**Kick-off: six-axis bench robot arm for small welding cells**

Our dealers build welding and parts-handling cells for job shops. They need a small, fully enclosed six-axis arm that bolts to a table and runs from our existing cabinet. We will build 300 a year. The dealer adds the torch or gripper with its hoses.

**Work**
- Payload 5 kg, with its centre up to 80 mm in front of the tool face.
- Reach 850 mm from the first axis to the wrist centre.
- Base turn ±150°. Upper arm 50° back and 130° forward of upright. Forearm 45° below square to the upper arm, and 180° up and over.
- Forearm roll ±115°, wrist bend ±110°, tool roll ±300°.
- Speeds of at least 120°/s on the first three axes, 150°/s on the next two and 180°/s at the tool.
- Repeatability ±0.05 mm.
- To get into jigs, the last 60 mm behind the tool face must stay within 80 mm diameter.

**Interfaces**
- Tool face to ISO 9409-1-40-4-M6.
- Table: four M10 bolts on a 215 mm square, with room for a 290 mm square foot.
- Cabinet: six 200 V servo drives for 1,450 W of motors in all, and 24 V brake outputs. One power and one encoder cable end in size 16 B hoods, 65 mm wide over their levers.
- Air at 6 bar must be available on the forearm.

**Surroundings and handling**
- Grinding dust, spatter and splashes: IP54. Nothing may hang where a jig or spatter can catch it.
- Mass up to 70 kg, lifted on to the table from a single hook.

**Safety and service**
- The arm holds its pose when power fails, and knows its joint angles after the cabinet has been off.
- If control is lost at full speed with full load, the first three axes must be stopped without breaking the arm.
- Dealers work with hand tools. They should reach every motor without taking a joint apart.

## Design

**1. What 5 kg asks of each joint**

The load stands 118 + 80 = 198 mm beyond the wrist centre and weighs 49 N. With the arm stretched level, the load alone gives:
- J2 (shoulder): 49 × (0.365 + 0.345 + 0.198) = 44.5 N m
- J3 (elbow): 49 × (0.345 + 0.198) = 26.6 N m
- J5 (wrist bend): 49 × 0.198 = 9.7 N m

With the links' own weight I estimate 130, 46 and 11 N m. J4 (forearm roll) sees the same 11 N m when the wrist is bent square.

Each joint's rated torque is motor torque × ratio × 0.65 for losses, or the reducer's own rating if that is less:

| Joint | Motor | Total ratio | Rated / peak, N m | Rated torque limited by |
|---|---|---|---|---|
| J1 | 400 W | 128 | 105 / 300 | motor |
| J2 | 600 W | 160 | 178 / 333 | reducer |
| J3 | 200 W | 150 | 62 / 137 | motor |
| J4 | 100 W | 107 | 22 / 43 | both, about equally |
| J5 | 100 W | 133 | 16 / 37 | reducer |
| J6 | 50 W | 80 | 7.8 / 23 | reducer |

J1 carries no gravity load. J6 allows the load 7.8 / 49 = 0.159 m off the tool axis. The motors add up to the cabinet's 1,450 W.

**2. Reducers without play**

One arc minute of play at J1 is 857 × 0.00029 = 0.25 mm at the wrist, five times the ±0.05 mm allowed. That rules out ordinary planetary boxes. I use strain wave reducers throughout. J1 to J5 are closed units with their own output bearings, and J1 to J4 are hollow.

**3. Motors beside the joints, inside forks**

A 140 mm motor in line behind J2's reducer would end at 62 + 11 + 32.5 + 140 = 245.5 mm from the arm's middle. A motor beside the joint with a toothed belt keeps the cover's face at 133 mm.

Shoulder, upper arm and forearm are therefore forks. Belt and reducer fill one cheek. The other carries a hollow trunnion, on which the link turns in a ball bearing, and cables pass through it. A one-sided joint would be narrower, but cables and belt would compete for one side. Along the axis, the reducer alone locates each link. One ring of the far bearing slides with 0.5 mm of float, so the two sides do not fight.

The link lengths are 145, 365 and 345 mm, with a 40 mm rise at the elbow. Reach is 145 + 365 + √(345² + 40²) = 857 mm. For the forearm to fold over, the throat of the upper arm's fork falls away at 45° and its cheeks have an 18 mm inner bevel.

**4. Torque from reducer to casting**

At J1 to J5 a pilot centres the link and the screws' friction carries the torque. The dowels only clock it. At J2, twelve M5 screws on Ø72 at 6 kN each hold 12 × 6,000 × 0.15 × 0.036 = 389 N m, against a peak of 333. Pressure under the heads is 6,000 / 33 mm² = 182 MPa, so there is little left to gain by tightening harder. But the front stop may load these screws with 380 N m, so a diamond-coated steel shim, 0.1 mm thick, lies between J2's output and the upper arm. To hold 1.5 × 380 = 570 N m, it must raise the friction from 0.15 to 570 / (12 × 6,000 × 0.036) = 0.22.

**5. A wrist that enters a jig**

J6's motor could sit in the forearm, but its drive would need bevel gears across J5, and they add play. Instead a 40 mm frame motor lies in the wrist, in line with a strain wave component set. The housing's front end and the adapter are Ø71. A crossed roller bearing carries the tool flange. Its equivalent load is 49 + 2 × 49 × 103 / 32.7 = 358 N, against a 3.83 kN rating.

**6. Cables that cross five moving joints**

An outside hose would be simple to change, but jigs and spatter would catch it. The harness runs inside, through the J1 and J4 reducers and the trunnions. Clamps on each link leave a free length to twist at each of J1 to J4, so no plug takes the motion.

J5 has no room for a long twist. J6's two leads lie in a nylon tray, where a loop rolls while a drum winds. ±125° on the drum's 26 mm lead radius is 57 mm of lead, so the loop moves 28 mm each way.

The size 16 B sockets stand 68 mm apart, which leaves 3 mm between hoods. Two lithium cells keep the encoders' turn counts. They sit behind their own lid and are changed with the cables in. A 4 mm tube brings air to the forearm, and ends there in a brass port with an M5 thread. The port is 7 mm high; a push-in elbow would stand 33 mm up, where a jig could catch it.

**7. Stopping a runaway**

- J1: a rib pushes a steel plunger against a polyurethane spring. An estimated 49 J over 13 mm means about 2 × 49 / 0.013 = 7.5 kN.
- J2: the arm's flanks land on polyurethane bumpers, three at the back on a 35 mm lever and two at the front on 60 mm.
- J3: either end of an arc in the elbow meets a steel pin. The arc has no room for enough rubber, so the pin sits in a lever that swings between two bumpers.
- J4 to J6 have no mechanical stops; the controller limits them.

**8. Keeping dirt out and grease in**

Covers close on 2 mm rubber squeezed to 1.7 mm. J1 has a labyrinth with a drain. J4 and J6 have lip seals on hardened sleeves, which can be renewed.

**Making 300 a year**

- Links up to the forearm, covers and connector box: A356 sand castings. Cores form the closed rooms, and patterns suit this volume. Walls are mostly 6 to 8 mm in the links, with draft and 2 mm of stock on machined faces.
- Wrist housing, nose and adapter: 6061, milled or turned, because many of their faces are fits.
- Trunnions: turned C45. Tool flange: turned stainless.
- Motor plates, sheet lids and saddles: laser cut, and bent where needed.
- Driven pulleys: sawn from toothed bar.
- Tray, drum and J5 tube: sintered PA12, with no tooling.
- Gaskets: cut from rubber sheet.
- Bought: motors with brakes and absolute encoders, reducers, bearings, belts, motor pulleys, seals, bumpers, J2's shim, connectors, air fittings.

**Assembly**

1. Fit J1's reducer, pulley, motor, belt and stop in the base.
2. Bolt on the shoulder through the hatch under its lid.
3. Lay the shim dry on the output of J2's reducer. Put the upper arm between the cheeks, then bring in reducer and trunnion along the axis. Fit the drive.
4. Do the same with the elbow, which needs no shim and already holds J4's reducer. Fit J4's motor and belt, then bolt on the forearm.
5. Hang the wrist, fit J6, then J5's tube, trunnion and drive. Lay J6's leads in the tray.
6. Thread the harness, clamp it, earth the five cast links and tension the belts.
7. Set the zeros by notches and pins. Close the covers. Test brakes and earthing.

**Check against the brief**

- Payload: met on rated torque; the closest is J3, about 46 of 62 N m.
- Reach: met, 857 mm.
- Ranges: met. J1 ±170°, J2 60° back and 150° forward, J3 50° down and 205° over, J4 ±130°, J5 ±125°, J6 ±360°.
- Speeds: to be tested. The design speeds are 133°/s or more on J1 to J3, 172 on J4 and J5, and 210 on J6. The motors of J1 to J5 then run above their 3,000 rpm rated speed, J5's fastest at 172 × 133.3 / 6 = 3,820 rpm.
- Repeatability: to be tested.
- Slim end: met, Ø71.
- Tool face, bolt square and foot room: met, with four M6 on Ø40 and four Ø11 holes on 215 mm; the foot is 256 mm square, but the connector box and its plugs overhang it at the back. The connector plate's face is 126 + 44 + 1.7 + 10 = 182 mm behind J1, 37 mm past the 290 mm square, and the plugs reach further. Is that space free on the dealers' tables?
- Cabinet and air: met, with six 200 V motors of 1,450 W in all, 24 V brakes, two size 16 B sockets and a 4 mm air tube to the forearm.
- IP54: to be tested.
- Nothing to catch: met for the arm itself. Its cables run inside, and the air port on the forearm is brass and 7 mm high. The tool's own hoses are the dealer's, with the metal fitting that joins them to the port. The manual limits that fitting to 25 mm above the port, so that it clears the upper arm when the forearm folds over. At that height, 7 + 25 = 32 mm off the forearm, a jig can still catch it, so the manual also asks dealers for the lowest fitting that suits their hose. This stays open: may a fitting stand there, or must the port be sunk into the forearm?
- Mass: met, 60 kg.
- Single hook: met. With J2 25° back and J3 25° down, an M8 eye on the elbow is 145 − 365 sin 25° + 74 = 65 mm ahead of J1. The mass centre is estimated at 60 mm. An M8 eye to DIN 580 carries 140 kg.
- Power failure and joint angles: not shown yet. The motor brakes must hold 130 / 160 = 0.81 N m at J2 and 46 / 150 = 0.31 N m at J3, which their maker must confirm. The cells aren't in the model yet; a year off at 0.3 mA takes 2.6 Ah, and they must be sized by that. At J1 to J5 the brake holds through the belt, so a broken belt would let the joint go. For J2 to J5, which carry weight, the manual has belts renewed every 5,000 hours, or sooner if worn, and the arm propped before a belt or motor comes off. The 5,000 hours are an estimate, which a life test must bear out before release. The manual also forbids standing or reaching under an arm that isn't propped.
- Runaway: to be tested. J2's back bumpers may see 26 kN on their short lever; the strength of bumpers and rib must be worked out for that before release. At the front stop J2's screws may see 380 N m. Plain faces would hold 389, which is 2% in hand on an assumed friction. The diamond-coated shim is there to add to that, and its grip must be tested before release. J3's reducer may slightly exceed its repeated peak, so its load must be compared with the maker's momentary peak.
- Motor access: met at J2 to J5. J1's motor needs the arm off its table, though no joint comes apart. Can dealers lift it off for that? Missed at J6: its gear comes off first, and its leads must be freed from their plug housings. May dealers swap J6's motor and gear as one spare unit instead?

One more question is open: changing the J1 or J4 belt means unplugging the harness and drawing it back. At J4 this comes round with every 5,000-hour renewal, and J4 to J6 then need their zeros set again. Will dealers take this on, or must the harness get plugs beside those belts?

design.py (build123d, millimetres) builds the pieces and their assembly, and ends with product, the parts list, where each made piece names the folder of its shop programs. Its other words: bodies: what moves as one, the first standing still; joins: how the copies of a body hold; joints: a tree, each at 0 in the pose drawn; couples: gears, screws, belts and cables; cables: drawn only; order: each copy with the way it comes from, and how far; show: about six seconds of the product at work; stands: false if it is held, hung or bolted down; mounted: what a wall, door or bench holds; yearly: how many are made in a year; spec: the ratings, loads, sizes and flows of such a product; drives: what moves each axis; tools: tool points with their payload. Part 1 of 5:

FILE: design.py
"""Six-axis enclosed arm, 5 kg payload, 850 mm reach."""
import math
from dataclasses import dataclass
from functools import cache

from build123d import *


# ---------------------------------------------------------------- axes
J2_X, J2_Z = 145, 480  # shoulder axis, ahead of J1 and above the floor
UPPER_ARM = 365  # J2 to J3
J4_RISE = 40  # J3 up to the forearm's axis
FOREARM = 345  # J3 to the wrist centre
HAND = 118  # wrist centre to the tool face
J1_POSE, J2_POSE, J3_POSE = 59, 7, -7  # from the foot's front, forward of upright, down from square
RANGES = {"J1": (-170, 170), "J2": (-60, 150), "J3": (-205, 50), "J4": (-130, 130), "J5": (-125, 125), "J6": (-360, 360)}
OVERRUN = 1  # from the end of a range to its buffer

# ---------------------------------------------------------------- shop sizes
NEAR, FAR = -1, 1  # belt side and cable side
DRAFT = math.tan(math.radians(1.1))  # of cast walls
STOCK = 2  # on cast faces that are machined
WALL = 8  # of the cast links
LEAD = 0.5  # lead-in chamfers
SLIP, PRESS = 0.03, 0.03  # play of a pilot, and interference of a pressed pin or ring
LIGHT_PRESS = 0.015  # of the reducers' dowels, and of a bearing on its shaft
DOWEL_PLAY = 0.1  # a link's pilot centres it on the reducer's output and its screws clamp it, so the two dowels only clock it
EDGE_BREAK = 0.3  # on the castings' cut edges that a hand meets
GASKET, SQUEEZED = 2, 1.7  # NBR of 50 Shore A, free and under its screws at their torque
PITCH = {2: 0.4, 3: 0.5, 4: 0.7, 5: 0.8, 6: 1, 8: 1.25}
CLEARANCE = {2: 2.4, 3: 3.4, 4: 4.5, 5: 5.5, 6: 6.6, 8: 9}
SPIGOT = 2  # depth of the recess that centres a link on a reducer's output
SHIM = 0.1  # J2's friction shim, for which the upper arm's recess is so much deeper
MARK, MARK_L = 3, 4  # at its zero, each joint has two notches or two pin holes in line on its cable side
ORING_CORD, ORING_ROOM = 1.5, 1.2  # an O-ring and the depth of its groove
EARTH_SCREW, EARTH_THREAD = 4, 7.5  # each link's own earth stud, on a bare seat
CLIP_SCREW, CLIP_THREAD = 5, 8.5  # of the harness clips
UP = (Align.CENTER, Align.CENTER, Align.MIN)
UPRIGHT = Plane((0, 0, 0), x_dir=(0, 0, 1), z_dir=(0, 1, 0))  # the castings' parting, with its x pointing up


# ---------------------------------------------------------------- bought drive units
@dataclass(frozen=True)
class Gear:
    """A closed strain wave reducer. Its flange's lower face is z = 0 and its output looks up.
    holds_dowels: they are pressed into the output and slip into the link; else the other way round."""
    od: float; flange: float; pcd: float; screw: int; body: float; depth: float; face: float; length: float
    bore: float; shaft: float; out_d: float; out_pcd: float; out_count: int; out_screw: int
    in_d: float; in_pcd: float; in_screw: int; dowel: int; dowel_l: float
    count: int = 12; holds_dowels: bool = True

    @property
    def dowels(self):  # they stand in the output for half their length
        return both((0, self.out_pcd / 2))

    def dowel_hole(self, in_link):
        return self.dowel + (DOWEL_PLAY if in_link == self.holds_dowels else -LIGHT_PRESS)

    @property
    def o_ring(self):  # its bore; the flange has a groove for it on each face
        return self.body + 1

    @property
    def in_end(self):
        return self.face + 1 - self.length


GEAR_32 = Gear(147, 11, 132, 5, 115, 32.5, 25, 65.5, 36, 44, 97, 72, 12, 5, 54, 45, 4, 6, 16)
GEAR_25 = Gear(115, 9, 102, 4, 90, 27.5, 21, 55.5, 29, 35, 76, 57, 12, 4, 42, 35.5, 3, 5, 16)
GEAR_17 = Gear(84, 7, 74, 3, 64, 28.5, 20, 56.5, 19, 24, 54, 40, 12, 3, 32, 25.5, 3, 3, 10)
GEAR_FLAT = Gear(80, 6, 71, 3, 62, 8, 18, 34, 11, 16, 46, 30, 8, 4, 32, 25.5, 3, 3, 10, holds_dowels=False)
INPUT_SCREWS, INPUT_THREAD = 6, 4.5


@dataclass(frozen=True)
class Servo:
    """An AC servo motor with brake and encoder. Its flange's face is z = 0 and its shaft looks up."""
    frame: float; length: float; brake: float; encoder: float; flange: float; pilot: float; pilot_h: float
    pcd: float; screws: int; screw: int; shaft: float; shaft_l: float; plugs_at: float; plug: float

    @property
    def holes(self):
        return ring(self.pcd, self.screws, 45)


SERVO_600 = Servo(60, 140, 28, 22, 7, 50, 3, 70, 4, 5, 14, 30, 98, 10)
SERVO_400 = Servo(60, 120, 28, 22, 7, 50, 3, 70, 4, 5, 14, 30, 98, 10)
SERVO_200 = Servo(60, 101, 28, 22, 7, 50, 3, 70, 4, 5, 14, 30, 79, 10)
SERVO_100 = Servo(40, 95, 27, 20, 6, 30, 2.5, 46, 2, 4, 8, 25, 75, 6)
SERVO_50 = Servo(40, 82, 27, 20, 6, 30, 2.5, 46, 2, 4, 8, 25, 16, 6)
PLUG_L = 13


@dataclass(frozen=True)
class Key:
    """A parallel key to DIN 6885 A: its middle is so far up the motor's shaft, and it lies so deep in shaft and hub."""
    name: str; shaft: float; w: float; length: float; at: float; sunk: float; hub: float

    @property
    def seat(self):
        return Plane((self.shaft / 2 - self.sunk, 0, self.at), x_dir=(0, 0, 1), z_dir=(1, 0, 0)).location


KEYS = {14: Key("Motor key", 14, 5, 22, 16, 3, 2.3), 8: Key("Small motor key", 8, 3, 18, 13.5, 1.8, 1.4)}  # the sizes that these motors come with


@dataclass(frozen=True)
class Tooth:
    """An HTD belt profile, with the bought 30-tooth motor pulley that goes with it.
    depth, root, corner: a pulley's groove, the radius of its bottom and that of its tips.
    reach: from the motor's face to the belt's middle. gap: between the driven pulley and its reducer."""
    pitch: float; belt: float; back: float; land: float; half: tuple; depth: float; root: float; corner: float; wheel: float
    face: float; rim_d: float; rim: float; hub_d: float; hub: float; bore: float; set_screw: int; reach: float; gap: float

    def radius(self, teeth):
        return teeth * self.pitch / (2 * math.pi)

    def tip(self, teeth):
        return round(2 * (self.radius(teeth) - self.land), 1)


HTD_5 = Tooth(5, 15, 1.168, 0.572, ((0.58, 1.942), (1.069, 1.608), (1.436, 0.969), (1.8, 0)), 2.16, 1.6, 0.45, 17, 17, 51, 1.5, 33, 8, 14, 5, 22, 2.5)
HTD_3 = Tooth(3, 9, 0.799, 0.381, ((0.354, 1.148), (0.653, 0.944), (0.877, 0.553), (1.1, 0)), 1.28, 0.97, 0.28, 10, 10.3, 32, 1.2, 20, 7.5, 8, 4, 17, 1)
MOTOR_TEETH, GROOVE_FLANK = 30, 12  # the flanks of a groove open by this angle


@dataclass(frozen=True)
class Plate:
    """A motor plate, with x toward the joint. It slides on four slots to tighten the belt."""
    servo: Servo; thick: float; back: float; front: float; half: float; corner: float; along: tuple; across: float; screw: int; boss: float

    @property
    def slots(self):
        return [(x, side * self.across) for x in self.along for side in (-1, 1)]


LARGE_PLATE = Plate(SERVO_400, 5, 31, 31, 49, 14, (21, -10), 42, 5, 7)
SMALL_PLATE = Plate(SERVO_100, 4, 21, 24, 35, 10, (15, -2), 28.5, 4, 5.5)
SLIDE = 3  # each way


@dataclass(frozen=True)
class Stage:
    """Motor, belt and reducer of one axis."""
    gear: Gear; servo: Servo; tooth: Tooth; plate: Plate; teeth: int; belt_teeth: int

    @property
    def centres(self):
        r1, r2 = self.tooth.radius(MOTOR_TEETH), self.tooth.radius(self.teeth)
        c = self.belt_teeth * self.tooth.pitch / 2
        for _ in range(20):
            a = math.asin((r2 - r1) / c)
            c = (self.belt_teeth * self.tooth.pitch - r1 * (math.pi - 2 * a) - r2 * (math.pi + 2 * a)) / (2 * math.cos(a))
        return c

    @property
    def belt_level(self):  # behind the reducer's flange
        return self.gear.depth + self.tooth.gap + self.tooth.wheel / 2

    @property
    def clamps(self):  # the plate's four screws, with the joint at the origin and the motor toward -x
        return [(x - self.centres, y) for x, y in self.plate.slots]

    @property
    def block_at(self):  # the middle of its tension block, likewise
        return self.plate.front + SLIDE + BLOCK_L / 2 - self.centres


J1 = Stage(GEAR_32, SERVO_400, HTD_5, LARGE_PLATE, 48, 70)
J2 = Stage(GEAR_32, SERVO_600, HTD_5, LARGE_PLATE, 48, 105)
J3 = Stage(GEAR_25, SERVO_200, HTD_5, LARGE_PLATE, 45, 123)
J4 = Stage(GEAR_17, SERVO_100, HTD_3, SMALL_PLATE, 40, 71)
J5 = Stage(GEAR_FLAT, SERVO_100, HTD_3, SMALL_PLATE, 40, 119)


@dataclass(frozen=True)
class Trunnion:
    """The hollow pin on the cable side of a fork, with its thin section bearing d x od x b.
    mark: the angle of the hole for the zero pin. stop: the pin of a stop lever that turns on its back.
    holds_bearing: the inner ring is pressed on up to its shoulder and the outer ring slides in the link; else the other way round."""
    d: float; od: float; b: float; bore: float; flange_d: float; flange: float; pcd: float; count: int; screw: int; mark: float; stop: float = 0; holds_bearing: bool = False

    @property
    def journal(self):
        return self.d + (LIGHT_PRESS if self.holds_bearing else -SLIP)

    @property
    def seat(self):  # in the link
        return self.od + (SLIP / 2 if self.holds_bearing else -PRESS)

    @property
    def sunk(self):  # how deep the bearing lies in the link
        return self.b - (FLOAT if self.holds_bearing else 0)


J2_TRUNNION = Trunnion(75, 95, 10, 62, 136, 7, 116, 6, 5, 240)
J3_TRUNNION = Trunnion(60, 78, 10, 48, 116, 7, 99, 6, 4, 60, 12)
J5_TRUNNION = Trunnion(30, 42, 7, 22, 60, 4, 52, 4, 3, 180, holds_bearing=True)
# J3's stop: either end of an arc in the elbow meets a pin, whose lever swings between two bumpers under the cable side's cover.
# At full speed with 5 kg, links and drive bring 12.6 J: a bumper gives 8 mm at 3.1 kN, which is 6 degrees and 240 N m
STOP_PIN_L, STOP_PLAY, STOP_SWING, STOP_DEPTH = 40, 1, 7, 10  # the pin's room in arc and slots, the slots' angle each way, and the arc's depth
LEVER_T, LEVER_R, LEVER_HALF, LEVER_END, LEVER_ARM, LEVER_PLAY = 14, 44, 14, 90, 78, 0.1  # the bumpers stand at LEVER_ARM
J3_BUMPER_D, J3_BUMPER_H, J3_BUMPER_SHORE, J3_BUMPER_NIP = 20, 30, 90, 0.3
ABUTMENT_AT, ABUTMENT_W = LEVER_HALF + J3_BUMPER_H - J3_BUMPER_NIP, 24  # two cast lugs with milled faces
LEVER_PIVOT, CIRCLIP_T, CIRCLIP_GROOVE, CIRCLIP_SLOT, CIRCLIP_LAND = 60, 2, 57, 2.15, 4.5  # DIN 471
STOP_SLOT = J3_TRUNNION.pcd / 2, 180 - STOP_SWING, 2 * STOP_SWING, J3_TRUNNION.stop + STOP_PLAY  # through trunnion and cheek, packed with grease
FLOAT = 0.5  # between the sliding ring of a trunnion's bearing and its shoulder
BLOCK_L, BLOCK_W, BLOCK_H, BLOCK_SCREWS, BLOCK_SUNK, JACK = 10, 26, 10, 16, 3, 4  # belt tension block
LEAD_D, THICK_LEAD_D, EARTH_D = 4, 5, 3
SADDLE_T, SADDLE_R, SADDLE_W, SADDLE_SPAN, SADDLE_H, SADDLE_L, SADDLE_SCREWS = 1.5, 1.5, 12, 28, 30, 62, 50  # harness saddle
SADDLE_BOSS, SLEEVE_AT, SLEEVE_L = 3, 16, 20  # a saddle stands on bosses, and the harness lies so high in it, in a rubber sleeve
SLEEVES = {"Large sleeve": 15.5, "Middle sleeve": 14, "Small sleeve": 12}  # bores, 1 under the packed leads of base, shoulder and upper arm


@dataclass(frozen=True)
class Clip:
    """A rubber-lined P-clip to DIN 3016, drawn screwed shut. reach: from its screw to the bundle's axis. run, arc: the straight and the round of its liner."""
    name: str; d: float; reach: float; run: float; arc: float; grams: float

    @property
    def height(self):  # of the bundle's axis
        return self.d / 2 + CLIP_LINER + CLIP_T


CLIP_W, CLIP_T, CLIP_LINER, CLIP_RIM, CLIP_BEND, CLIP_END = 12, 0.8, 1.5, 1.2, 1.5, 6
LARGE_CLIP, MIDDLE_CLIP = Clip("Large clip", 12, 13.5, 5.9, 289, 5.9), Clip("Middle clip", 10, 13, 5.3, 285, 5.4)
LEAD_CLIP = Clip("Lead clip", 8, 12.5, 4.7, 281, 4.9)  # round the two leads of J1's, J2's or J3's motor


# ---------------------------------------------------------------- modelling helpers
def polar(radius, angle):
    return radius * math.cos(math.radians(angle)), radius * math.sin(math.radians(angle))


def ring(pcd, count, start=None):
    """A bolt circle; it straddles the x axis unless a start angle is given."""
    return [polar(pcd / 2, (180 / count if start is None else start) + 360 * k / count) for k in range(count)]


def both(*points):
    """Points and their mirror images in the x axis."""
    return [(x, side * y) for x, y in points for side in ((1, -1) if y else (1,))]


def level(z, way=1):
    return Plane((0, 0, z), x_dir=(1, 0, 0), z_dir=(0, 0, way))


def across(x, way=1, z=0):
    """A plane square to X; its own x points up."""
    return Plane((x, 0, z), x_dir=(0, 0, 1), z_dir=(way, 0, 0))


def radial(angle, radius, z):
    return Plane((*polar(radius, angle), z), x_dir=(0, 0, 1), z_dir=(*polar(1, angle), 0))


def beside(side, u):
    return Plane((0, side * u, 0), x_dir=(1, 0, 0), z_dir=(0, side, 0))


@dataclass
class Holes:
    """Like holes below a plane. kind: drill, tap (depth is the thread's), ream, bore (a fit), flat (a flat floor) or notch (in an edge).
    above: how far the cut reaches over the plane. cored: the diameter that is open before the cut."""
    kind: str; plane: Plane; points: list; d: float; depth: float; above: float = 0; lead: float = 0; cored: float = 0

    @property
    def drill_d(self):
        return {"tap": self.d - PITCH.get(self.d, 0), "ream": self.d - 0.2}.get(self.kind, self.d)

    @property
    def drill_depth(self):
        return self.depth + {"tap": 2 * PITCH.get(self.d, 0), "ream": 1}.get(self.kind, 0)

    def places(self, lift=0):
        return [self.plane.location * Pos(x, y, lift) for x, y in self.points]

    def cutters(self):
        r, core, top = self.d / 2, self.drill_d / 2, self.above
        outline = [(0, top), *([(r + self.lead, top), (r, top - self.lead)] if self.lead else [(r, top)]), (r, -self.depth)]
        if self.kind in ("tap", "ream"):
            outline += [(core, -self.depth), (core, -self.drill_depth)]
        point = 0 if self.kind in ("bore", "flat", "notch") else core * math.tan(math.radians(31))
        tool = spun([*outline, (0, -self.drill_depth - point)])
        return [place * tool for place in self.places()]


def drill(holes):
    """Cuts a table of holes out of the part that is being built."""
    for group in holes.values():
        add(group.cutters(), mode=Mode.SUBTRACT)


def spun(outline, plane=Plane.XY, rounds=()):
    """A body of revolution about a plane's normal, from (radius, height) corners; rounds: (corner's number, radius)."""
    with BuildPart() as body:
        with BuildSketch(Plane.XZ) as half:
            with BuildLine():
                Polyline(*outline, close=True)
            make_face()
            for corner, radius in rounds:
                fillet(half.vertices().sort_by_distance((*outline[corner], 0))[0], radius)
        revolve(axis=Axis.Z)
    return body.part if plane is Plane.XY else plane * body.part


def drafted(outline, plane, *levels):
    """A body through (height, inset) levels of one outline."""
    return Solid.make_loft([(plane.offset(height) * outline(inset).face()).outer_wire() for height, inset in levels], ruled=True)


def parted(outline, plane, half):
    """A body that has the plain outline at both ends and swells by the draft to its parting in the middle."""
    return drafted(outline, plane, (-half, 0), (0, -half * DRAFT), (half, 0))


def oblong(x0, x1, half, radius, y=0):
    """The outline of a rounded rectangle, as a function of its inset."""
    def outline(inset):
        with BuildSketch() as shape:
            with Locations(((x0 + x1) / 2, y)):
                RectangleRounded(x1 - x0 - 2 * inset, 2 * (half - inset), max(radius - inset, 1))
        return shape.sketch
    return outline


def arc_slot(radius, start, sweep, width, centre=(0, 0)):
    with BuildSketch() as shape:
        with BuildLine(mode=Mode.PRIVATE):
            arc = CenterArc(centre, radius, start, sweep)
        SlotArc(arc, width)
    return shape.sketch


def eased(body, plane, radius, *heights):
    """The body with its edges at these heights over the plane rounded."""
    flat = lambda edge, h: all(abs(plane.to_local_coords(edge @ t).Z - h) < 1e-3 for t in (0, 0.4, 1))
    return body.fillet(radius, [edge for edge in body.edges() if any(flat(edge, h) for h in heights)])


def boss(plane, point, radius, low, high):
    """A cast boss with this radius at its top."""
    return plane * Pos(*point, low) * Solid.make_cone(radius + (high - low) * 1.5 * DRAFT, radius, high - low)


# ---------------------------------------------------------------- the three forks, seen from the side, with the joint at the origin
HEAD_R = 80  # round J2 and J3
SHOULDER_TAIL_R, SHOULDER_TAIL, SHOULDER_WAIST_R, SHOULDER_SLOPE = 62, 166, 350, 43.5
ARM_TAIL, ARM_HALF, ARM_WAIST_AT, ARM_CORNER_R = 275, 62.5, 235, 40
FOREARM_TAIL, FOREARM_HALF, FOREARM_KNEE, FOREARM_NOSE_R, FOREARM_CORNER_R, FOREARM_KNEE_R = 215, 58, 103, 51, 13, 600


def shoulder_outline(inset):
    big, small, waist = HEAD_R + SHOULDER_WAIST_R, SHOULDER_TAIL_R + SHOULDER_WAIST_R, SHOULDER_WAIST_R + inset
    x = (small ** 2 - big ** 2 - SHOULDER_TAIL ** 2) / (2 * SHOULDER_TAIL)
    centre, tail = Vector(x, math.sqrt(big ** 2 - x ** 2)), Vector(-SHOULDER_TAIL, 0)
    a, b = centre * ((HEAD_R - inset) / big), tail + (centre - tail) * ((SHOULDER_TAIL_R - inset) / small)
    with BuildSketch() as shape:
        with BuildLine():
            ThreePointArc((a.X, -a.Y), (HEAD_R - inset, 0), a)
            RadiusArc(a, b, waist)
            ThreePointArc(b, (inset - SHOULDER_TAIL - SHOULDER_TAIL_R, 0), (b.X, -b.Y))
            RadiusArc((b.X, -b.Y), (a.X, -a.Y), waist)
        make_face()
    return shape.sketch


def arm_outline(inset):
    waist = (ARM_WAIST_AT ** 2 + ARM_HALF ** 2 - HEAD_R ** 2) / (2 * (HEAD_R - ARM_HALF))
    a = Vector(-ARM_WAIST_AT, ARM_HALF + waist).normalized() * (HEAD_R - inset)
    half, corner, tail = ARM_HALF - inset, ARM_CORNER_R - inset, inset - ARM_TAIL
    with BuildSketch() as shape:
        with BuildLine():
            ThreePointArc((a.X, -a.Y), (HEAD_R - inset, 0), a)
            RadiusArc(a, (-ARM_WAIST_AT, half), waist + inset)
            RadiusArc((-ARM_WAIST_AT, half), (tail, half - corner), -corner)
            Line((tail, half - corner), (tail, corner - half))
            RadiusArc((tail, corner - half), (-ARM_WAIST_AT, -half), -corner)
            RadiusArc((-ARM_WAIST_AT, -half), (a.X, -a.Y), waist + inset)
        make_face()
    return shape.sketch


def forearm_outline(inset):
    slope = math.atan2(FOREARM_HALF, -FOREARM_KNEE) - math.acos(FOREARM_NOSE_R / math.hypot(FOREARM_KNEE, FOREARM_HALF))
    nose, half, tail = polar(FOREARM_NOSE_R - inset, math.degrees(slope)), FOREARM_HALF - inset, inset - FOREARM_TAIL
    knee = (FOREARM_NOSE_R - inset - half * math.sin(slope)) / math.cos(slope)
    with BuildSketch() as shape:
        with BuildLine():
            ThreePointArc((nose[0], -nose[1]), (FOREARM_NOSE_R - inset, 0), nose)
            Polyline(nose, (knee, half), (tail, half), (tail, -half), (knee, -half), (nose[0], -nose[1]))
        make_face()
        fillet(shape.vertices().group_by(Axis.X)[1], FOREARM_KNEE_R - inset)
        fillet(shape.vertices().group_by(Axis.X)[0], max(FOREARM_CORNER_R - inset, 7 - inset / 4))
    return shape.sketch


@dataclass(frozen=True)
class Fork:
    """Two hollow cheeks under covers. Heights count from the arm's middle plane: link is the side of the link
    between the cheeks, inner a cheek's inner face, floor the seat of reducer and trunnion, rim the cover's seat.
    On the cable side lie the harness's saddle, so high over the floor as stand, the earth stud, and a way that widens the motor's window.
    bevel: of the cheeks' inner edges."""
    outline: object; joint: tuple; slope: float; link: float; inner: float; floor: float; rim: float; wall: float
    stage: Stage; trunnion: Trunnion; screws: tuple; saddle: float; earth: tuple; way: object = None; stand: float = SADDLE_BOSS; bevel: float = 0

    def plane(self, side, u=0):
        along = polar(1, self.slope)
        return Plane((self.joint[0], side * u, self.joint[1]), x_dir=(along[0], 0, along[1]), z_dir=(0, side, 0))

    @property
    def motor_seat(self):
        return self.floor + self.stage.gear.flange + self.stage.belt_level - self.stage.tooth.reach

    @property
    def saddle_screws(self):
        return both((self.saddle, SADDLE_SCREWS / 2)) if self.saddle else []

    @property
    def window(self):
        servo, at = self.stage.servo, -self.stage.centres
        return oblong(at - servo.frame / 2 - servo.plug - 5, at + servo.frame / 2 + SLIDE + 2, servo.frame / 2 + 2, 6)


# widths across the arm
SHOULDER_FORK = Fork(shoulder_outline, (J2_X, J2_Z), SHOULDER_SLOPE, 50, 53.5, 62, 107, WALL, J2, J2_TRUNNION, tuple(both((77, 0), (-45, 64.5), (-164, 56.5))), -97, (-147, 42), oblong(-215, -180, 16, 14))
ARM_FORK = Fork(arm_outline, (0, UPPER_ARM), 90, 59, 62.5, 69, 107, WALL, J3, J3_TRUNNION, tuple(both((75, 0), (-46, 69), (-219, 57.5))), -140, (-190, 42), stand=22, bevel=18)
FOREARM_FORK = Fork(forearm_outline, (0, 0), 0, 36, 39.5, 46, 54, 6, J5, J5_TRUNNION, tuple(both((46.5, 0), (-30, 48.5), (-207, 50))), 0, (-185, 37), oblong(-204, -148, 32, 8, -8))
COVER_SCREW, COVER_THREAD, COVER_BOSS_R = 3, 9, 5
ABUTMENT_FOOT, ABUTMENT_TOP = ARM_FORK.floor + STOCK + 1, ARM_FORK.floor + J3_TRUNNION.flange + (LEVER_T + ABUTMENT_W) / 2
BEVEL_WALL, BEVEL_END = 6.5, -203  # the wall behind a bevel, and where along the cheek it ends


def bevel_backing(fork, side):
    """What fills the corner of a cheek's room behind its bevel."""
    inset = lambda u: fork.bevel + BEVEL_WALL * math.sqrt(2) - (u - fork.inner)
    low, high = fork.floor, fork.inner + fork.bevel + 4
    with BuildPart() as backing:
        extrude(fork.plane(side, low) * oblong(BEVEL_END, HEAD_R + 10, HEAD_R + 10, 1)(0), high - low, dir=(0, side, 0))
        add(drafted(fork.outline, fork.plane(side), (low - 1, inset(low - 1)), (high + 1, inset(high + 1))), mode=Mode.SUBTRACT)
    return backing.part


def cheek_room(fork, side):
    """The belt or cable room of a cheek, with the window and the bore in its floor, as cast."""
    plane, low, high = fork.plane(side), fork.floor + STOCK, fork.rim + STOCK
    stage, plate = fork.stage, fork.stage.plate
    with BuildPart() as room:
        add(eased(drafted(fork.outline, plane, (low, fork.wall + (high - low) * 1.5 * DRAFT), (high, fork.wall)), plane, 3, low))
        if fork.bevel:
            add(bevel_backing(fork, side), mode=Mode.SUBTRACT)
        add([boss(plane, at, COVER_BOSS_R, low - 1, high + 1) for at in fork.screws if at != (HEAD_R - 3, 0)], mode=Mode.SUBTRACT)
        if side == NEAR:
            add([boss(plane, at, plate.boss, low - 1, fork.motor_seat + STOCK) for at in stage.clamps], mode=Mode.SUBTRACT)
            top = fork.motor_seat - BLOCK_SUNK + STOCK
            if top > low:  # a post for the tension block
                post = oblong(stage.block_at - BLOCK_L / 2, stage.block_at + BLOCK_L / 2, BLOCK_W / 2, 4)
                add(drafted(post, plane, (low - 1, -(top - low) * 1.5 * DRAFT), (top, 0)), mode=Mode.SUBTRACT)
        else:
            add([boss(plane, at, 7.5, low - 1, low + (SADDLE_BOSS if at == fork.earth else fork.stand)) for at in (*fork.saddle_screws, fork.earth)], mode=Mode.SUBTRACT)
            if fork.stand > SADDLE_BOSS:  # a web under the sleeve
                add(drafted(oblong(fork.saddle - 3, fork.saddle + 3, SADDLE_SCREWS / 2, 1), plane, (low - 1, -0.6), (fork.floor + fork.stand - 1, 0)), mode=Mode.SUBTRACT)
            if fork.trunnion.stop:
                lugs = [oblong(-LEVER_ARM - ABUTMENT_W / 2, ABUTMENT_W / 2 - LEVER_ARM, 15, 2, way * (ABUTMENT_AT - STOCK + 15)) for way in (-1, 1)]
                add([drafted(lug, plane, (low - 1, -0.7), (ABUTMENT_TOP, 0)) for lug in lugs], mode=Mode.SUBTRACT)
            if fork.way:
                add(drafted(fork.way, plane, (fork.inner - 1, 0.3), (low + 0.5, 0)))
        add(drafted(fork.window, plane, (fork.inner - 1, 0.3), (low + 0.5, 0)))
        bore = (stage.gear.body if side == NEAR else fork.trunnion.od + 1) / 2 - STOCK - 0.5
        add(spun([(0, fork.inner), (bore - 0.3, fork.inner), (bore, low + 0.5), (0, low + 0.5)], plane))
    return room.part


def fork_holes(fork):
    """Seats, bores and threads of both cheeks"""
    stage, gear, pin = fork.stage, fork.stage.gear, fork.trunnion
    near, far, wall = fork.plane(NEAR, fork.floor), fork.plane(FAR, fork.floor), fork.floor - fork.inner
    block, motor = fork.plane(NEAR, fork.motor_seat - BLOCK_SUNK), fork.plane(NEAR, fork.motor_seat)
    block_screws = both((stage.block_at, BLOCK_SCREWS / 2))
    holes = {
        "reducer seat": Holes("flat", near, [(0, 0)], gear.od + 1, 0, fork.rim - fork.floor, cored=gear.body - 6),
        "reducer bore": Holes("bore", near, [(0, 0)], gear.body, wall + 1, lead=LEAD, cored=gear.body - 6),
        "reducer screws": Holes("tap", near, ring(gear.pcd, gear.count), gear.screw, wall + 2),
        "motor plate seats": Holes("flat", motor, stage.clamps, 2 * stage.plate.boss + 4, 0, STOCK + 1),
        "motor plate screws": Holes("tap", motor, stage.clamps, stage.plate.screw, 2 * stage.plate.screw + 2),
        "tension block seat": Holes("flat", block, [*block_screws, (stage.block_at + 12, 0)], 22, 0, STOCK + 1),
        "tension block screws": Holes("tap", block, block_screws, 3, 7.5),
        "trunnion seat": Holes("flat", far, [(0, 0)], pin.flange_d + 2, 0, STOCK + 1, cored=pin.od - 5),
        "trunnion bore": Holes("bore", far, [(0, 0)], pin.od + 1, wall + 1, lead=LEAD, cored=pin.od - 5),
        "trunnion screws": Holes("tap", far, ring(pin.pcd, pin.count), pin.screw, wall + 2),
        "zero pin": Holes("ream", far, [polar(pin.pcd / 2, pin.mark)], MARK, wall + 1),
        "earth seat": Holes("flat", far.offset(SADDLE_BOSS), [fork.earth], 18, 0, STOCK + 1 + fork.bevel / 2),
        "earth stud": Holes("tap", far.offset(SADDLE_BOSS), [fork.earth], EARTH_SCREW, EARTH_THREAD if fork.saddle else wall + SADDLE_BOSS),
        "near cover screws": Holes("tap", fork.plane(NEAR, fork.rim), fork.screws, COVER_SCREW, COVER_THREAD),
        "far cover screws": Holes("tap", fork.plane(FAR, fork.rim), fork.screws, COVER_SCREW, COVER_THREAD)}
    if fork.saddle:
        holes["saddle seats"] = Holes("flat", far.offset(fork.stand), fork.saddle_screws, 18, 0, STOCK + 1)
        holes["saddle screws"] = Holes("tap", far.offset(fork.stand), fork.saddle_screws, 3, 5.5)
    return holes


def face_rims(fork):
    """Takes the stock off both cover seats of the part that is being built."""
    for side in (NEAR, FAR):
        extrude(fork.plane(side, fork.rim) * fork.outline(-3), STOCK + 1, dir=(0, side, 0), mode=Mode.SUBTRACT)


def clip_holes(plane, at):
    return {"clip seat": Holes("flat", plane, [at], 18, 0, STOCK + 1), "clip screw": Holes("tap", plane, [at], CLIP_SCREW, CLIP_THREAD)}


def hub_holes(fork, wall, grip, cast=True, shim=0):
    """The hub of the link that turns in a fork: reducer output on the near side, bearing on the far side"""
    gear, pin, output = fork.stage.gear, fork.trunnion, fork.link - SPIGOT
    screws = ring(gear.out_pcd, gear.out_count)
    return {
        "output pilot": Holes("bore", beside(NEAR, fork.link), [(0, 0)], gear.out_d, SPIGOT + shim, lead=0.3),
        "shaft relief": Holes("flat", beside(NEAR, output), [(0, 0)], gear.shaft + 4, 2),
        "output screws": Holes("drill", beside(NEAR, output), screws, CLEARANCE[gear.out_screw], grip + 1),
        "output dowels": Holes("ream", beside(NEAR, output), gear.dowels, gear.dowel_hole(in_link=True), grip + STOCK + 0.5, lead=0.3),
        "zero hole": Holes("ream", beside(FAR, fork.link), [polar(pin.pcd / 2, pin.mark - fork.slope)], MARK, MARK_L),
        "bearing seat": Holes("bore", beside(FAR, fork.link), [(0, 0)], pin.seat, pin.b, lead=LEAD, cored=(pin.od - 10) * cast),
        "bearing shoulder": Holes("flat", beside(FAR, fork.link - pin.b), [(0, 0)], pin.od - pin.b / 2, wall - pin.b + 1, cored=pin.od - 10),
        "screw seats": Holes("flat", beside(FAR, grip - output), screws, 2 * gear.out_screw + 2, 0, STOCK + 1)}


# ---------------------------------------------------------------- base; its front is +x
BASE_R, BASE_H, BASE_WALL = 125, 252, 8
FOOT, FOOT_H, FOOT_CORNER_R, FOOT_BOLTS, FOOT_HOLE = 256, 20, 14, 215, 11  # M10 bolts
FOOT_HOLES = both((FOOT_BOLTS / 2, FOOT_BOLTS / 2), (-FOOT_BOLTS / 2, FOOT_BOLTS / 2))
RELIEF, RELIEF_H, RELIEF_R = 136, 8, 131  # between the four corner pads
DATUM_L, DATUM_H = 60, 29  # a low pad on each side
DATUM_BOSS_R, DATUM_BOSS_Z, DATUM_THREAD = 6, 22, 5  # it ends in two tapped bosses
DECK_Z, DECK, DECK_HUB, DECK_HUB_R = 243, 13, 19, 76
LIP_R, LIP_INNER_R, LIP_TOP, LIP_GAP = 119.5, 114.5, 261, 0.5  # J1's labyrinth: this lip stands up inside the shoulder's collar
GUTTER_Z, DRAIN_D = DECK_Z - 2, 4  # what passes it runs round below the reducer's seat, and out at the back
BASE_PLUG, BASE_PLUG_Z, BASE_PLUG_ANGLE = 5, 36, 36  # two plugged threads low on the barrel
PAD_X, PAD_HALF, PAD_LOW, PAD_HIGH = -126, 60, 43, 223  # seat of the connector box
BOX_MID = (PAD_LOW + PAD_HIGH) / 2
BOX_WINDOW, BOX_SCREWS = oblong(-55, 55, 32, 10), both((-75, 47), (0, 47), (75, 47))
J1_STOP_R, J1_STOP_W, J1_STOP_ARC = 94, 36, 50  # the stop block is bolted and dowelled to the deck on the +y side
J1_STOP_SCREW, J1_STOP_DOWEL, J1_STOP_DOWEL_L, J1_STOP_DOWEL_IN = 8, 8, 24, 10
J1_STOP_SCREWS, J1_STOP_DOWELS = ([polar(J1_STOP_R, 90 + side * angle) for side in (-1, 1)] for angle in (45, 55))
J1_STOP_PAD, J1_STOP_SEAT = ((J1_STOP_R, 90 - arc, 2 * arc, width) for arc, width in ((J1_STOP_ARC - 4, 60), (J1_STOP_ARC + 12, J1_STOP_W + 2)))  # as cast, across the gutter, and as milled
TONGUE_L, TONGUE_W, TONGUE_TOP = 12, 14, 43  # its plunger stands up into the way of a rib in the collar
BOTTOM_R, BOTTOM_T, BOTTOM_TOP = 127, 3, RELIEF_H - SQUEEZED
BOTTOM_SCREWS = [polar(122, quarter + turn) for quarter in range(0, 360, 90) for turn in (-22, 22)]
J1_PLATE_SEAT = DECK_Z - J1.belt_level - HTD_5.reach + LARGE_PLATE.thick
J1_CLAMPS = [(-x, y) for x, y in J1.clamps]
BAR_W, BAR_SEAT = 132, J1_PLATE_SEAT + (BLOCK_H - LARGE_PLATE.thick) / 2  # J1's tension bar bridges the belt on two posts
BAR_SCREWS, BASE_EARTH = both((-J1.block_at, 60)), (-85, 45)  # seen from below
BRIDGE_X, BRIDGE_SEAT, BRIDGE_W, BRIDGE_T, BRIDGE_FACED = -52, 44, 14, 11, 140  # a cast bar across the barrel carries the harness's saddle and J1's clip on its underside
BRIDGE, BRIDGE_CLIP = level(BRIDGE_SEAT, -1), (BRIDGE_X, 50)

BASE_HOLES = {
    "reducer seat": Holes("flat", level(DECK_Z), [(0, 0)], 2 * DECK_HUB_R + 4, 0, STOCK + 1, cored=GEAR_32.body - 6),
    "reducer bore": Holes("bore", level(DECK_Z), [(0, 0)], GEAR_32.body, DECK_HUB + 1, lead=LEAD, cored=GEAR_32.body - 6),
    "reducer screws": Holes("tap", level(DECK_Z), ring(GEAR_32.pcd, GEAR_32.count), GEAR_32.screw, 11),
    "stop block screws": Holes("tap", level(DECK_Z), J1_STOP_SCREWS, J1_STOP_SCREW, 15.5),
    "stop block dowels": Holes("ream", level(DECK_Z), J1_STOP_DOWELS, J1_STOP_DOWEL - PRESS, J1_STOP_DOWEL_IN, lead=LEAD),
    "saddle screws": Holes("tap", BRIDGE, both((BRIDGE_X, SADDLE_SCREWS / 2)), 3, BRIDGE_T + 1),
    "clip screw": Holes("tap", BRIDGE, [BRIDGE_CLIP], CLIP_SCREW, BRIDGE_T + 2),
    **{f"side threads {side}": Holes("tap", beside(side, FOOT / 2), [(x * DATUM_L / 2, -side * DATUM_BOSS_Z) for x in (-1, 1)], DATUM_THREAD, 8) for side in (-1, 1)},
    "zero notch": Holes("notch", level(BASE_H), [(0, BASE_R)], MARK, MARK_L),
    "bolt holes": Holes("drill", level(0, -1), FOOT_HOLES, FOOT_HOLE, FOOT_H + 1),
    "dowel holes": Holes("ream", level(0, -1), [(116, 86), (-116, -86)], 8, 10, lead=LEAD),
    "bottom plate screws": Holes("tap", level(RELIEF_H, -1), BOTTOM_SCREWS, 4, 8),
    "motor plate and earth seats": Holes("flat", level(J1_PLATE_SEAT, -1), [*J1_CLAMPS, BASE_EARTH], 18, 0, STOCK + 1),
    "motor plate screws": Holes("tap", level(J1_PLATE_SEAT, -1), J1_CLAMPS, 5, 12),
    "earth stud": Holes("tap", level(J1_PLATE_SEAT, -1), [BASE_EARTH], EARTH_SCREW, EARTH_THREAD),
    "tension bar seats": Holes("flat", level(BAR_SEAT, -1), BAR_SCREWS, 18, 0, STOCK + 1),
    "tension bar screws": Holes("tap", level(BAR_SEAT, -1), BAR_SCREWS, 4, 12),
    "drain": Holes("drill", across(-BASE_R, -1), [(GUTTER_Z + DRAIN_D / 2 - 0.5, 0)], DRAIN_D, BASE_R - LIP_INNER_R + 4),
    "box screws": Holes("tap", across(PAD_X, -1, BOX_MID), BOX_SCREWS, 5, 11),
    **{f"plug at {angle}": Holes("tap", radial(angle, BASE_R, BASE_PLUG_Z), [(0, 0)], BASE_PLUG, BASE_WALL + 2) for angle in (-BASE_PLUG_ANGLE, BASE_PLUG_ANGLE)}}


@cache
def base_skin():
    edge = FOOT / 2 + STOCK
    with BuildPart() as skin:
        add(spun([(0, 5), (BASE_R + 4, 5), (BASE_R + 4, FOOT_H - 1), (BASE_R, FOOT_H + 5), (BASE_R, BASE_H + STOCK), (LIP_R + STOCK, BASE_H + STOCK + 1),
                  (LIP_R + STOCK, LIP_TOP + 10), (0, LIP_TOP + 10)], rounds=[(3, 8)]))
        add(parted(oblong(0, LIP_TOP + STOCK, 2 * edge, 1), UPRIGHT, edge), mode=Mode.INTERSECT)
        add(parted(oblong(-STOCK, FOOT_H - 1, edge, 1), UPRIGHT, edge))
        add(parted(oblong(10, DATUM_H - 4, DATUM_L / 2 - 1, 3), UPRIGHT, edge))
        add([boss(beside(side, 0), (x * DATUM_L / 2, -side * DATUM_BOSS_Z), DATUM_BOSS_R, BASE_R - 2 * BASE_WALL, edge) for side in (-1, 1) for x in (-1, 1)])
        add(parted(oblong(PAD_X - STOCK, -90, (PAD_HIGH - PAD_LOW) / 2, 3), Plane((0, 0, BOX_MID), x_dir=(1, 0, 0), z_dir=(0, 1, 0)), PAD_HALF))
    return skin.part


@cache
def base_rooms():
    inner, deck, hub, bore = BASE_R - BASE_WALL, DECK_Z - DECK, DECK_Z - DECK_HUB, GEAR_32.body / 2 - 3
    with BuildPart() as room:
        add(spun([(0, -10), (inner, -10), (inner, deck), (DECK_HUB_R + 8, deck), (DECK_HUB_R, hub), (bore, hub), (bore, DECK_Z + STOCK), (DECK_HUB_R - 1, DECK_Z + STOCK),
                  (DECK_HUB_R, GUTTER_Z), (LIP_INNER_R, GUTTER_Z), (LIP_INNER_R, LIP_TOP + 10), (0, LIP_TOP + 10)], rounds=[(2, 5), (9, 2)]))
        extrude(level(GUTTER_Z - 1) * arc_slot(*J1_STOP_PAD), DECK_Z + STOCK + 1 - GUTTER_Z, dir=(0, 0, 1), mode=Mode.SUBTRACT)  # pad of the stop block
        posts = [(at, LARGE_PLATE.boss, J1_PLATE_SEAT - STOCK) for at in (*J1_CLAMPS, BASE_EARTH)] + [(at, 6, BAR_SEAT - STOCK) for at in BAR_SCREWS]
        posts += [((x, -y), 9, DECK_Z - 23) for x, y in J1_STOP_SCREWS] + [((x, -y), 6, DECK_Z - 17) for x, y in J1_STOP_DOWELS]
        add([boss(level(deck + 1, -1), at, radius, 0, deck + 1 - end) for at, radius, end in posts], mode=Mode.SUBTRACT)
        extrude(UPRIGHT * oblong(BRIDGE_SEAT - STOCK, BRIDGE_SEAT + BRIDGE_T, BRIDGE_W / 2, 2, BRIDGE_X)(0), BASE_R, both=True, mode=Mode.SUBTRACT)
        add(drafted(BOX_WINDOW, across(0, -1, BOX_MID), (100, 0.7), (10 - PAD_X, 0)))
    return [room.part]


def foot_outline():
    with BuildSketch() as shape:
        RectangleRounded(FOOT, FOOT, FOOT_CORNER_R)
    return shape.sketch


def relief_outline():
    with BuildSketch() as shape:
        Circle(RELIEF_R)
        Rectangle(RELIEF, FOOT + 40)
        Rectangle(FOOT + 40, RELIEF)
    return shape.sketch


@cache
def make_base():
    with BuildPart() as base:
        add(base_skin())
        add(base_rooms(), mode=Mode.SUBTRACT)
        extrude(foot_outline(), LIP_TOP, mode=Mode.INTERSECT)
        add(tube(2 * LIP_R, 2 * BASE_R + 2, BASE_H, LIP_TOP), mode=Mode.SUBTRACT)
        extrude(level(DECK_Z) * arc_slot(*J1_STOP_SEAT), STOCK + 1, dir=(0, 0, 1), mode=Mode.SUBTRACT)
        extrude(relief_outline(), RELIEF_H, mode=Mode.SUBTRACT)
        with BuildSketch(BRIDGE):
            with Locations((BRIDGE_X, 0)):
                SlotCenterToCenter(BRIDGE_FACED, BRIDGE_W + 4, rotation=90)
        extrude(amount=STOCK + 1, mode=Mode.SUBTRACT)
        with BuildSketch(across(PAD_X, -1, BOX_MID)):  # seat of the connector box
            Rectangle(PAD_HIGH - PAD_LOW + 6, 2 * PAD_HALF + 6)
        extrude(amount=5, mode=Mode.SUBTRACT)
        drill(BASE_HOLES)
    return base.part


# ---------------------------------------------------------------- connector box; its front wall's face is z = 0, and x points up
BOX_H, BOX_W, BOX_D, BOX_WALL, BOX_CORNER_R = 214, 202, 44, 5, 8
box_outline = oblong(-BOX_H / 2, BOX_H / 2, BOX_W / 2, BOX_CORNER_R)
PANEL_T, PANEL_SCREWS = 10, both((-99, 93), (0, 94), (99, 93), (-100, 0), (100, 0))
BOX_FRONT = 8
BOX_SEAL, BOX_GROOVE, BOX_SEAL_W = oblong(-84, 84, 55, 9), 6, 4  # a gasket in a groove round window and screws
BOX_HOLES = {
    "base screws": Holes("drill", level(0, -1), BOX_SCREWS, CLEARANCE[5], BOX_FRONT + 1),
    "screw seats": Holes("flat", level(BOX_FRONT - STOCK), BOX_SCREWS, 12, 0, STOCK + 1),
    "panel screws": Holes("tap", level(BOX_D), PANEL_SCREWS, 4, 10)}


@cache
def box_casting():
    top = BOX_D + STOCK
    with BuildPart() as box:
        add(drafted(box_outline, Plane.XY, (-STOCK, -top * DRAFT / 2), (top, top * DRAFT / 2)))
        add(eased(drafted(box_outline, Plane.XY, (BOX_FRONT, BOX_WALL + 2), (top, BOX_WALL + 0.6)), Plane.XY, 0.9, BOX_FRONT), mode=Mode.SUBTRACT)
        add([boss(Plane.XY, at, 5, BOX_FRONT - 1, top) for at in PANEL_SCREWS])
        add(drafted(BOX_WINDOW, Plane.XY, (-STOCK, 0.3), (BOX_FRONT, 0)), mode=Mode.SUBTRACT)
    return box.part


def box_frame(width):
    with BuildSketch() as frame:
        add(BOX_SEAL(-width / 2))
        add(BOX_SEAL(width / 2), mode=Mode.SUBTRACT)
    return frame.sketch


@cache
def make_connector_box():
    with BuildPart() as box:
        add(box_casting())
        Box(2 * BOX_H, 2 * BOX_W, BOX_D, align=UP, mode=Mode.INTERSECT)
        extrude(box_frame(BOX_GROOVE), SQUEEZED, dir=(0, 0, 1), mode=Mode.SUBTRACT)
        drill(BOX_HOLES)
    return box.part


# ---------------------------------------------------------------- shoulder
COLLAR_LOW, COLLAR_TOP, COLLAR_ROOF = BASE_H + 1.5, 296, 288
TURRET_R, TURRET_HALF = 114, 68
LID_T, LID_TOP, LID_KNEE, LID_SLOPE, LID_R = 3, 423, -3, 25, 4
LID_SEAT = LID_TOP - LID_T - SQUEEZED
LID_FRONT, LID_HALF, LID_WIDE_FROM = 53, 50, 32  # between the cheeks
HATCH_BACK, HATCH_FRONT, HATCH_HALF = -98, 42, 41  # under the lid
LID_LEVEL = Plane((LID_KNEE, 0, LID_SEAT), x_dir=(1, 0, 0), z_dir=(0, 0, 1))
LID_SLANT = Plane(LID_LEVEL.location * Rot(0, -LID_SLOPE, 0))
LID_LEVEL_SCREWS, LID_SLANT_SCREWS = both((45, 42)), both((-80, 46), (-24, 45.5), (-114, 0))
HUB_R, HUB_GAP, BROW = 76, 5, 21  # upper arm's hub, its room in the shoulder, and the slope of the shoulder's brow
NECK_AT, NECK_HALF, NECK_W = 140, 61, 48  # the hub's straight flanks run up to this neck
FLANK = math.degrees(math.atan2(NECK_AT, NECK_HALF) - math.acos(HUB_R / math.hypot(NECK_AT, NECK_HALF)))
# J2's stops: at each end a flank lands on hard bumpers, on a rib between the cheeks; two at the front, and three at the back, where their lever is short
BUMPER_D, BUMPER_H, BUMPER_SHORE, BUMPER_STUD, BUMPER_STUD_L = 25, 15, 95, 6, 10
BUMPERS, BUMPER_AT, BUMPER_SEAT = {"back": both((0, 0), (0, 29)), "front": both((0, 14))}, {"back": 35, "front": 60}, oblong(-30, 18, 43, 10)
BUMPER_RIB_W, BUMPER_RIB_ROOTS = BUMPER_D + 5, {"back": Vector(0, 0, -1), "front": Vector(-1, 0, 0)}
DOG_LOW = 276  # J1's stop: a rib under the collar's roof, on the -y side
J1_OUTPUT = DECK_Z + GEAR_32.face
J1_HUB_R, J1_GRIP, J1_TUBE_D = 56, 10, 33
TURRET_CLIP = level(COLLAR_TOP + 5), (-62, 16)  # on the floor, for J2's leads
TAG_L, TAG_W, TAG_T, TAG_Z, TAG_SCREWS, TAG_SEAT = 44, 15, 4, 272, 29, 122.5  # plate on the collar
TAG_PLANE = Plane((0, -TAG_SEAT, TAG_Z), x_dir=(1, 0, 0), z_dir=(0, -1, 0))


def bumper_plane(end):
    """The seat of one end's bumpers, parallel to the upper arm's flank as it meets them."""
    side = 1 if end == "front" else -1
    up, forward = polar(1, RANGES["J2"][side > 0] + side * (OVERRUN - FLANK))
    along, out = Vector(forward, 0, up), Vector(up, 0, -forward) * side
    return Plane(Vector(J2_X, 0, J2_Z) + along * BUMPER_AT[end] + out * (HUB_R + NECK_W * DRAFT + BUMPER_H), x_dir=along, z_dir=-out)

SHOULDER_HOLES = fork_holes(SHOULDER_FORK) | clip_holes(*TURRET_CLIP) | {
    "output pilot": Holes("bore", level(J1_OUTPUT - SPIGOT, -1), [(0, 0)], GEAR_32.out_d, SPIGOT, lead=0.3),
    "shaft relief": Holes("flat", level(J1_OUTPUT, -1), [(0, 0)], GEAR_32.shaft + 4, 4),
    "cable tube bore": Holes("bore", level(J1_OUTPUT + 4, -1), [(0, 0)], J1_TUBE_D, J1_GRIP, lead=LEAD),
    "output screws": Holes("drill", level(J1_OUTPUT, -1), ring(GEAR_32.out_pcd, 12), CLEARANCE[5], J1_GRIP + 3),
    "screw seats": Holes("flat", level(J1_OUTPUT + J1_GRIP), ring(GEAR_32.out_pcd, 12), 12, 0, STOCK + 1),
    "output dowels": Holes("ream", level(J1_OUTPUT, -1), GEAR_32.dowels, GEAR_32.dowel_hole(in_link=True), J1_GRIP + STOCK + 0.5, lead=0.3),
    "labyrinth": Holes("bore", level(COLLAR_LOW, -1), [(0, 0)], 2 * (LIP_R + LIP_GAP), LIP_TOP + 1 - COLLAR_LOW, lead=LEAD, cored=2 * (BASE_R - BASE_WALL)),
    "zero notch": Holes("notch", level(COLLAR_LOW, -1), [(0, -BASE_R)], MARK, MARK_L),
    **{f"{end} bumpers": Holes("tap", bumper_plane(end), BUMPERS[end], BUMPER_STUD, BUMPER_STUD_L + 1.5) for end in BUMPER_AT},
    "collar plate screws": Holes("tap", TAG_PLANE, [(-TAG_SCREWS / 2, 0), (TAG_SCREWS / 2, 0)], 3, 8),
    "level lid screws": Holes("tap", LID_LEVEL, LID_LEVEL_SCREWS, 3, 7.5),
    "slant lid screws": Holes("tap", LID_SLANT, LID_SLANT_SCREWS, 3, 7.5)}


def turret_plan(inset):
    with BuildSketch() as shape:
        Circle(TURRET_R - inset)
        Rectangle(4 * TURRET_R, 2 * (TURRET_HALF - inset), mode=Mode.INTERSECT)
        fillet([v for v in shape.vertices() if abs(v.Y) > 1], 12 - inset)
    return shape.sketch


def turret_side(inset):
    """Slanted back, level top, and the brow along which the upper arm lies when it is lowest."""
    top, back, (x, z) = LID_SEAT + STOCK - inset, -TURRET_R - 10, polar(HUB_R + HUB_GAP + 1.5 + inset, 180 + BROW)
    knee, front = LID_KNEE + (inset - STOCK) * math.tan(math.radians(LID_SLOPE / 2)), TURRET_R + 10
    lean = math.tan(math.radians(BROW))
    lip, chin = (J2_X + x + (J2_Z + z - top) * lean, top), (front, J2_Z + z - (front - J2_X - x) / lean)
    with BuildSketch() as shape:
        with BuildLine():
            Polyline(chin, (front, BASE_H - 20), (back, BASE_H - 20), (back, top - (knee - back) * math.tan(math.radians(LID_SLOPE))), (knee, top), lip, close=True)
        make_face()
    return shape.sketch


def shoulder_cheeks():
    fork = SHOULDER_FORK
    return [eased(drafted(fork.outline, fork.plane(side), (fork.inner, (fork.inner - fork.rim) * DRAFT), (fork.rim + STOCK, STOCK * DRAFT)), fork.plane(side), 3, fork.inner) for side in (NEAR, FAR)]


@cache
def shoulder_skin():
    with BuildPart() as skin:
        extrude(level(COLLAR_ROOF) * turret_plan(0), LID_TOP + 10 - COLLAR_ROOF)
        add(parted(turret_side, Plane.XZ, TURRET_HALF + 1), mode=Mode.INTERSECT)
        for end, root in BUMPER_RIB_ROOTS.items():
            extrude(bumper_plane(end).offset(STOCK) * Face.make_rect(BUMPER_RIB_W, 2 * SHOULDER_FORK.inner + 2), BUMPER_D, dir=root)
        split(bisect_by=bumper_plane("back").offset(STOCK), keep=Keep.BOTTOM)
        add(spun([(0, COLLAR_LOW - STOCK - 5), (BASE_R, COLLAR_LOW - STOCK), (BASE_R, COLLAR_TOP), (0, COLLAR_TOP + 4)], rounds=[(2, 3)]))
        fillet([edge for edge in skin.edges() if COLLAR_TOP < edge.bounding_box().min.Z and edge.bounding_box().max.Z < COLLAR_TOP + 4 and math.hypot(*tuple(edge @ 0.5)[:2]) < TURRET_R + 1], 3)
        add(shoulder_cheeks())
    return skin.part


@cache
def shoulder_rooms():
    inner, hub, dish = BASE_R - BASE_WALL, J1_OUTPUT - SPIGOT - STOCK, J1_OUTPUT + J1_GRIP + STOCK
    with BuildPart() as room:
        extrude(level(COLLAR_TOP + 2) * turret_plan(WALL), LID_TOP - COLLAR_TOP)
        extrude(Plane.XZ * turret_side(WALL + 2), TURRET_HALF, both=True, mode=Mode.INTERSECT)
        add(shoulder_cheeks(), mode=Mode.SUBTRACT)
        add(spun([(0, dish), (J1_HUB_R - 11, dish), (J1_HUB_R - 8, COLLAR_TOP + 3), (0, COLLAR_TOP + 3)], rounds=[(1, 2)]))
        add(drafted(oblong(HATCH_BACK, HATCH_FRONT, HATCH_HALF, 22), Plane.XY, (340, 1.6), (LID_TOP + 4, 0)))
        add(boss(*TURRET_CLIP, 7, -4, STOCK), mode=Mode.SUBTRACT)
    with BuildPart() as skirt:
        add(spun([(0, COLLAR_LOW - 10), (inner + 0.6, COLLAR_LOW - 10), (inner - 0.6, COLLAR_ROOF), (J1_HUB_R + 3, COLLAR_ROOF), (J1_HUB_R, hub), (0, hub)], rounds=[(2, 3), (3, 4)]))
        with BuildSketch(level(DOG_LOW)):  # its sides meet the plunger flat
            angle = math.radians(180 - RANGES["J1"][1] - OVERRUN)
            side = [(r * math.tan(angle) - TONGUE_L / 2 / math.cos(angle), -r) for r in (BASE_R, J1_HUB_R - 2)]
            Polygon(*side, *[(-x, y) for x, y in side[::-1]], align=None)
        extrude(amount=COLLAR_ROOF + 1 - DOG_LOW, mode=Mode.SUBTRACT)
    return [room.part, skirt.part, cheek_room(SHOULDER_FORK, NEAR), cheek_room(SHOULDER_FORK, FAR)]


LID_SLANT_SEATS = [oblong(-145, 12, LID_HALF + 1, 7), oblong(-145, 6 - LID_WIDE_FROM, TURRET_HALF + 10, 7)]
LID_LEVEL_SEAT = oblong(-20, LID_FRONT + 1, LID_HALF + 1, 9)


@cache
def make_shoulder():
    with BuildPart() as shoulder:
        add(shoulder_skin())
        for room in shoulder_rooms():
            add(room, mode=Mode.SUBTRACT)
        split(bisect_by=level(COLLAR_LOW))
        extrude(level(J1_OUTPUT - SPIGOT, -1) * oblong(-65, 65, 65, 64)(0), STOCK + 1, mode=Mode.SUBTRACT)
        face_rims(SHOULDER_FORK)
        for plane, seats in ((LID_LEVEL, [LID_LEVEL_SEAT]), (LID_SLANT, LID_SLANT_SEATS), *((bumper_plane(end), [BUMPER_SEAT]) for end in BUMPER_AT)):
            for seat in seats:
                extrude(plane * seat(0), 8, mode=Mode.SUBTRACT)
        with BuildSketch(TAG_PLANE):
            SlotOverall(TAG_L + 2 * TAG_W, TAG_W + 1)
        extrude(amount=TAG_T, mode=Mode.SUBTRACT)
        drill(SHOULDER_HOLES)
    return shoulder.part


# ---------------------------------------------------------------- upper arm; J2 is its origin and J3 lies on +z
HUB_PAD_R = 68
THROAT = 201  # J2 to the bottom of the elbow's fork
THROAT_HALF, THROAT_R, BEVEL_STOP = 24, 20, 6  # it falls away at 45 degrees, and the cheeks are bevelled to near it, so that the forearm's covers clear through the stop's whole stroke
HUB_ROOM, J2_GRIP = 37, 9
HUB_CLIP = beside(FAR, 4 - HUB_ROOM), (LEAD_CLIP.reach, -18)  # inside the hub, for J3's leads
UPPER_ARM_HOLES = fork_holes(ARM_FORK) | hub_holes(SHOULDER_FORK, SHOULDER_FORK.link - HUB_ROOM, J2_GRIP, shim=SHIM) | clip_holes(*HUB_CLIP)


def hub_outline(inset):
    x, z = polar(HUB_R - inset, FLANK)
    with BuildSketch() as shape:
        with BuildLine():
            ThreePointArc((-x, z), (0, inset - HUB_R), (x, z))
            Polyline((x, z), (NECK_HALF - inset, NECK_AT), (inset - NECK_HALF, NECK_AT), (-x, z))
        make_face()
    return shape.sketch


def throat_outline(grown):
    """The space between the cheeks, seen from the side."""
    knee, low, wide, top = THROAT_HALF - grown * math.tan(math.pi / 8), THROAT - grown, HEAD_R + 20, UPPER_ARM + HEAD_R + 30
    with BuildSketch(Plane.XZ) as shape:
        Polygon((knee, low), (wide, low + knee - wide), (wide, top), (-wide, top), (-wide, low + knee - wide), (-knee, low), align=None)
        fillet([v for v in shape.vertices() if abs(v.X) < wide - 1], THROAT_R - grown)
    return shape.sketch


def elbow_gap():
    fork = ARM_FORK
    with BuildPart() as bevels:
        extrude(throat_outline(-BEVEL_STOP), fork.inner + fork.bevel + 2, both=True)
        add([drafted(fork.outline, fork.plane(side), (fork.inner - 9, fork.bevel + 9), (fork.inner + fork.bevel + 2, -2)) for side in (NEAR, FAR)], mode=Mode.SUBTRACT)
    with BuildPart() as gap:
        extrude(throat_outline(0), fork.inner, both=True)
        fillet([edge for edge in gap.edges() if abs(edge.center().Y) > 1 and edge.bounding_box().max.Z < THROAT + 1], 4)
    return [gap.part, bevels.part]


@cache
def upper_arm_skin():
    fork = ARM_FORK
    with BuildPart() as skin:
        add(parted(fork.outline, fork.plane(NEAR), fork.rim + STOCK))
        for gap in elbow_gap():
            add(gap, mode=Mode.SUBTRACT)
        add(eased(parted(hub_outline, Plane.XZ, NECK_W), Plane.XZ, 4, -NECK_W, NECK_W))
        add([boss(beside(side, 0), (0, 0), HUB_PAD_R, NECK_W - 2, SHOULDER_FORK.link + STOCK) for side in (NEAR, FAR)])
    return skin.part


@cache
def upper_arm_rooms():
    fork, bore = ARM_FORK, J2_TRUNNION.od / 2 - 5
    with BuildPart() as room:
        add(eased(parted(lambda inset: fork.outline(inset + WALL - 0.5), fork.plane(NEAR), fork.inner + 1), fork.plane(NEAR), 3, -fork.inner - 1, fork.inner + 1))
        extrude(throat_outline(WALL), fork.rim, both=True, mode=Mode.SUBTRACT)
        add(eased(parted(lambda inset: hub_outline(inset + WALL), Plane.XZ, HUB_ROOM), Plane.XZ, 4, -HUB_ROOM, HUB_ROOM))
        add(spun([(0, 30), (bore - 0.6, 30), (bore, SHOULDER_FORK.link + STOCK), (0, SHOULDER_FORK.link + STOCK)], beside(FAR, 0)))
        add(boss(*HUB_CLIP, 6.5, -5, STOCK), mode=Mode.SUBTRACT)
    return [room.part, cheek_room(fork, NEAR), cheek_room(fork, FAR)]


def face_hub(fork, radii):
    """Takes the stock off both hub faces of the part that is being built."""
    for side, radius in zip((NEAR, FAR), radii):
        add(spun([(0, 0), (radius + 2, 0), (radius + 2, STOCK + 1), (0, STOCK + 1)], beside(side, fork.link)), mode=Mode.SUBTRACT)


ABUTMENT_CUT = oblong(-LEVER_ARM - ABUTMENT_W / 2 - 12, ABUTMENT_W / 2 + 12 - LEVER_ARM, ABUTMENT_AT, 10)


@cache
def make_upper_arm():
    with BuildPart() as arm:
        add(upper_arm_skin())
        for room in upper_arm_rooms():
            add(room, mode=Mode.SUBTRACT)
        face_rims(ARM_FORK)
        face_hub(SHOULDER_FORK, (HUB_PAD_R, HUB_PAD_R))
        extrude(ARM_FORK.plane(FAR, ABUTMENT_FOOT) * ABUTMENT_CUT(0), ARM_FORK.rim - ABUTMENT_FOOT, dir=(0, FAR, 0), mode=Mode.SUBTRACT)
        extrude(ARM_FORK.plane(FAR, ARM_FORK.floor) * arc_slot(*STOP_SLOT), ARM_FORK.floor - ARM_FORK.inner, dir=(0, -FAR, 0), mode=Mode.SUBTRACT)
        drill(UPPER_ARM_HOLES)
    return arm.part


# ---------------------------------------------------------------- elbow housing; J3 is its origin and the forearm lies toward +x
ELBOW_BACK, ELBOW_NOSE, ELBOW_R, ELBOW_DROP = -100, 107, 58, 48  # its section is an oval of two half rounds
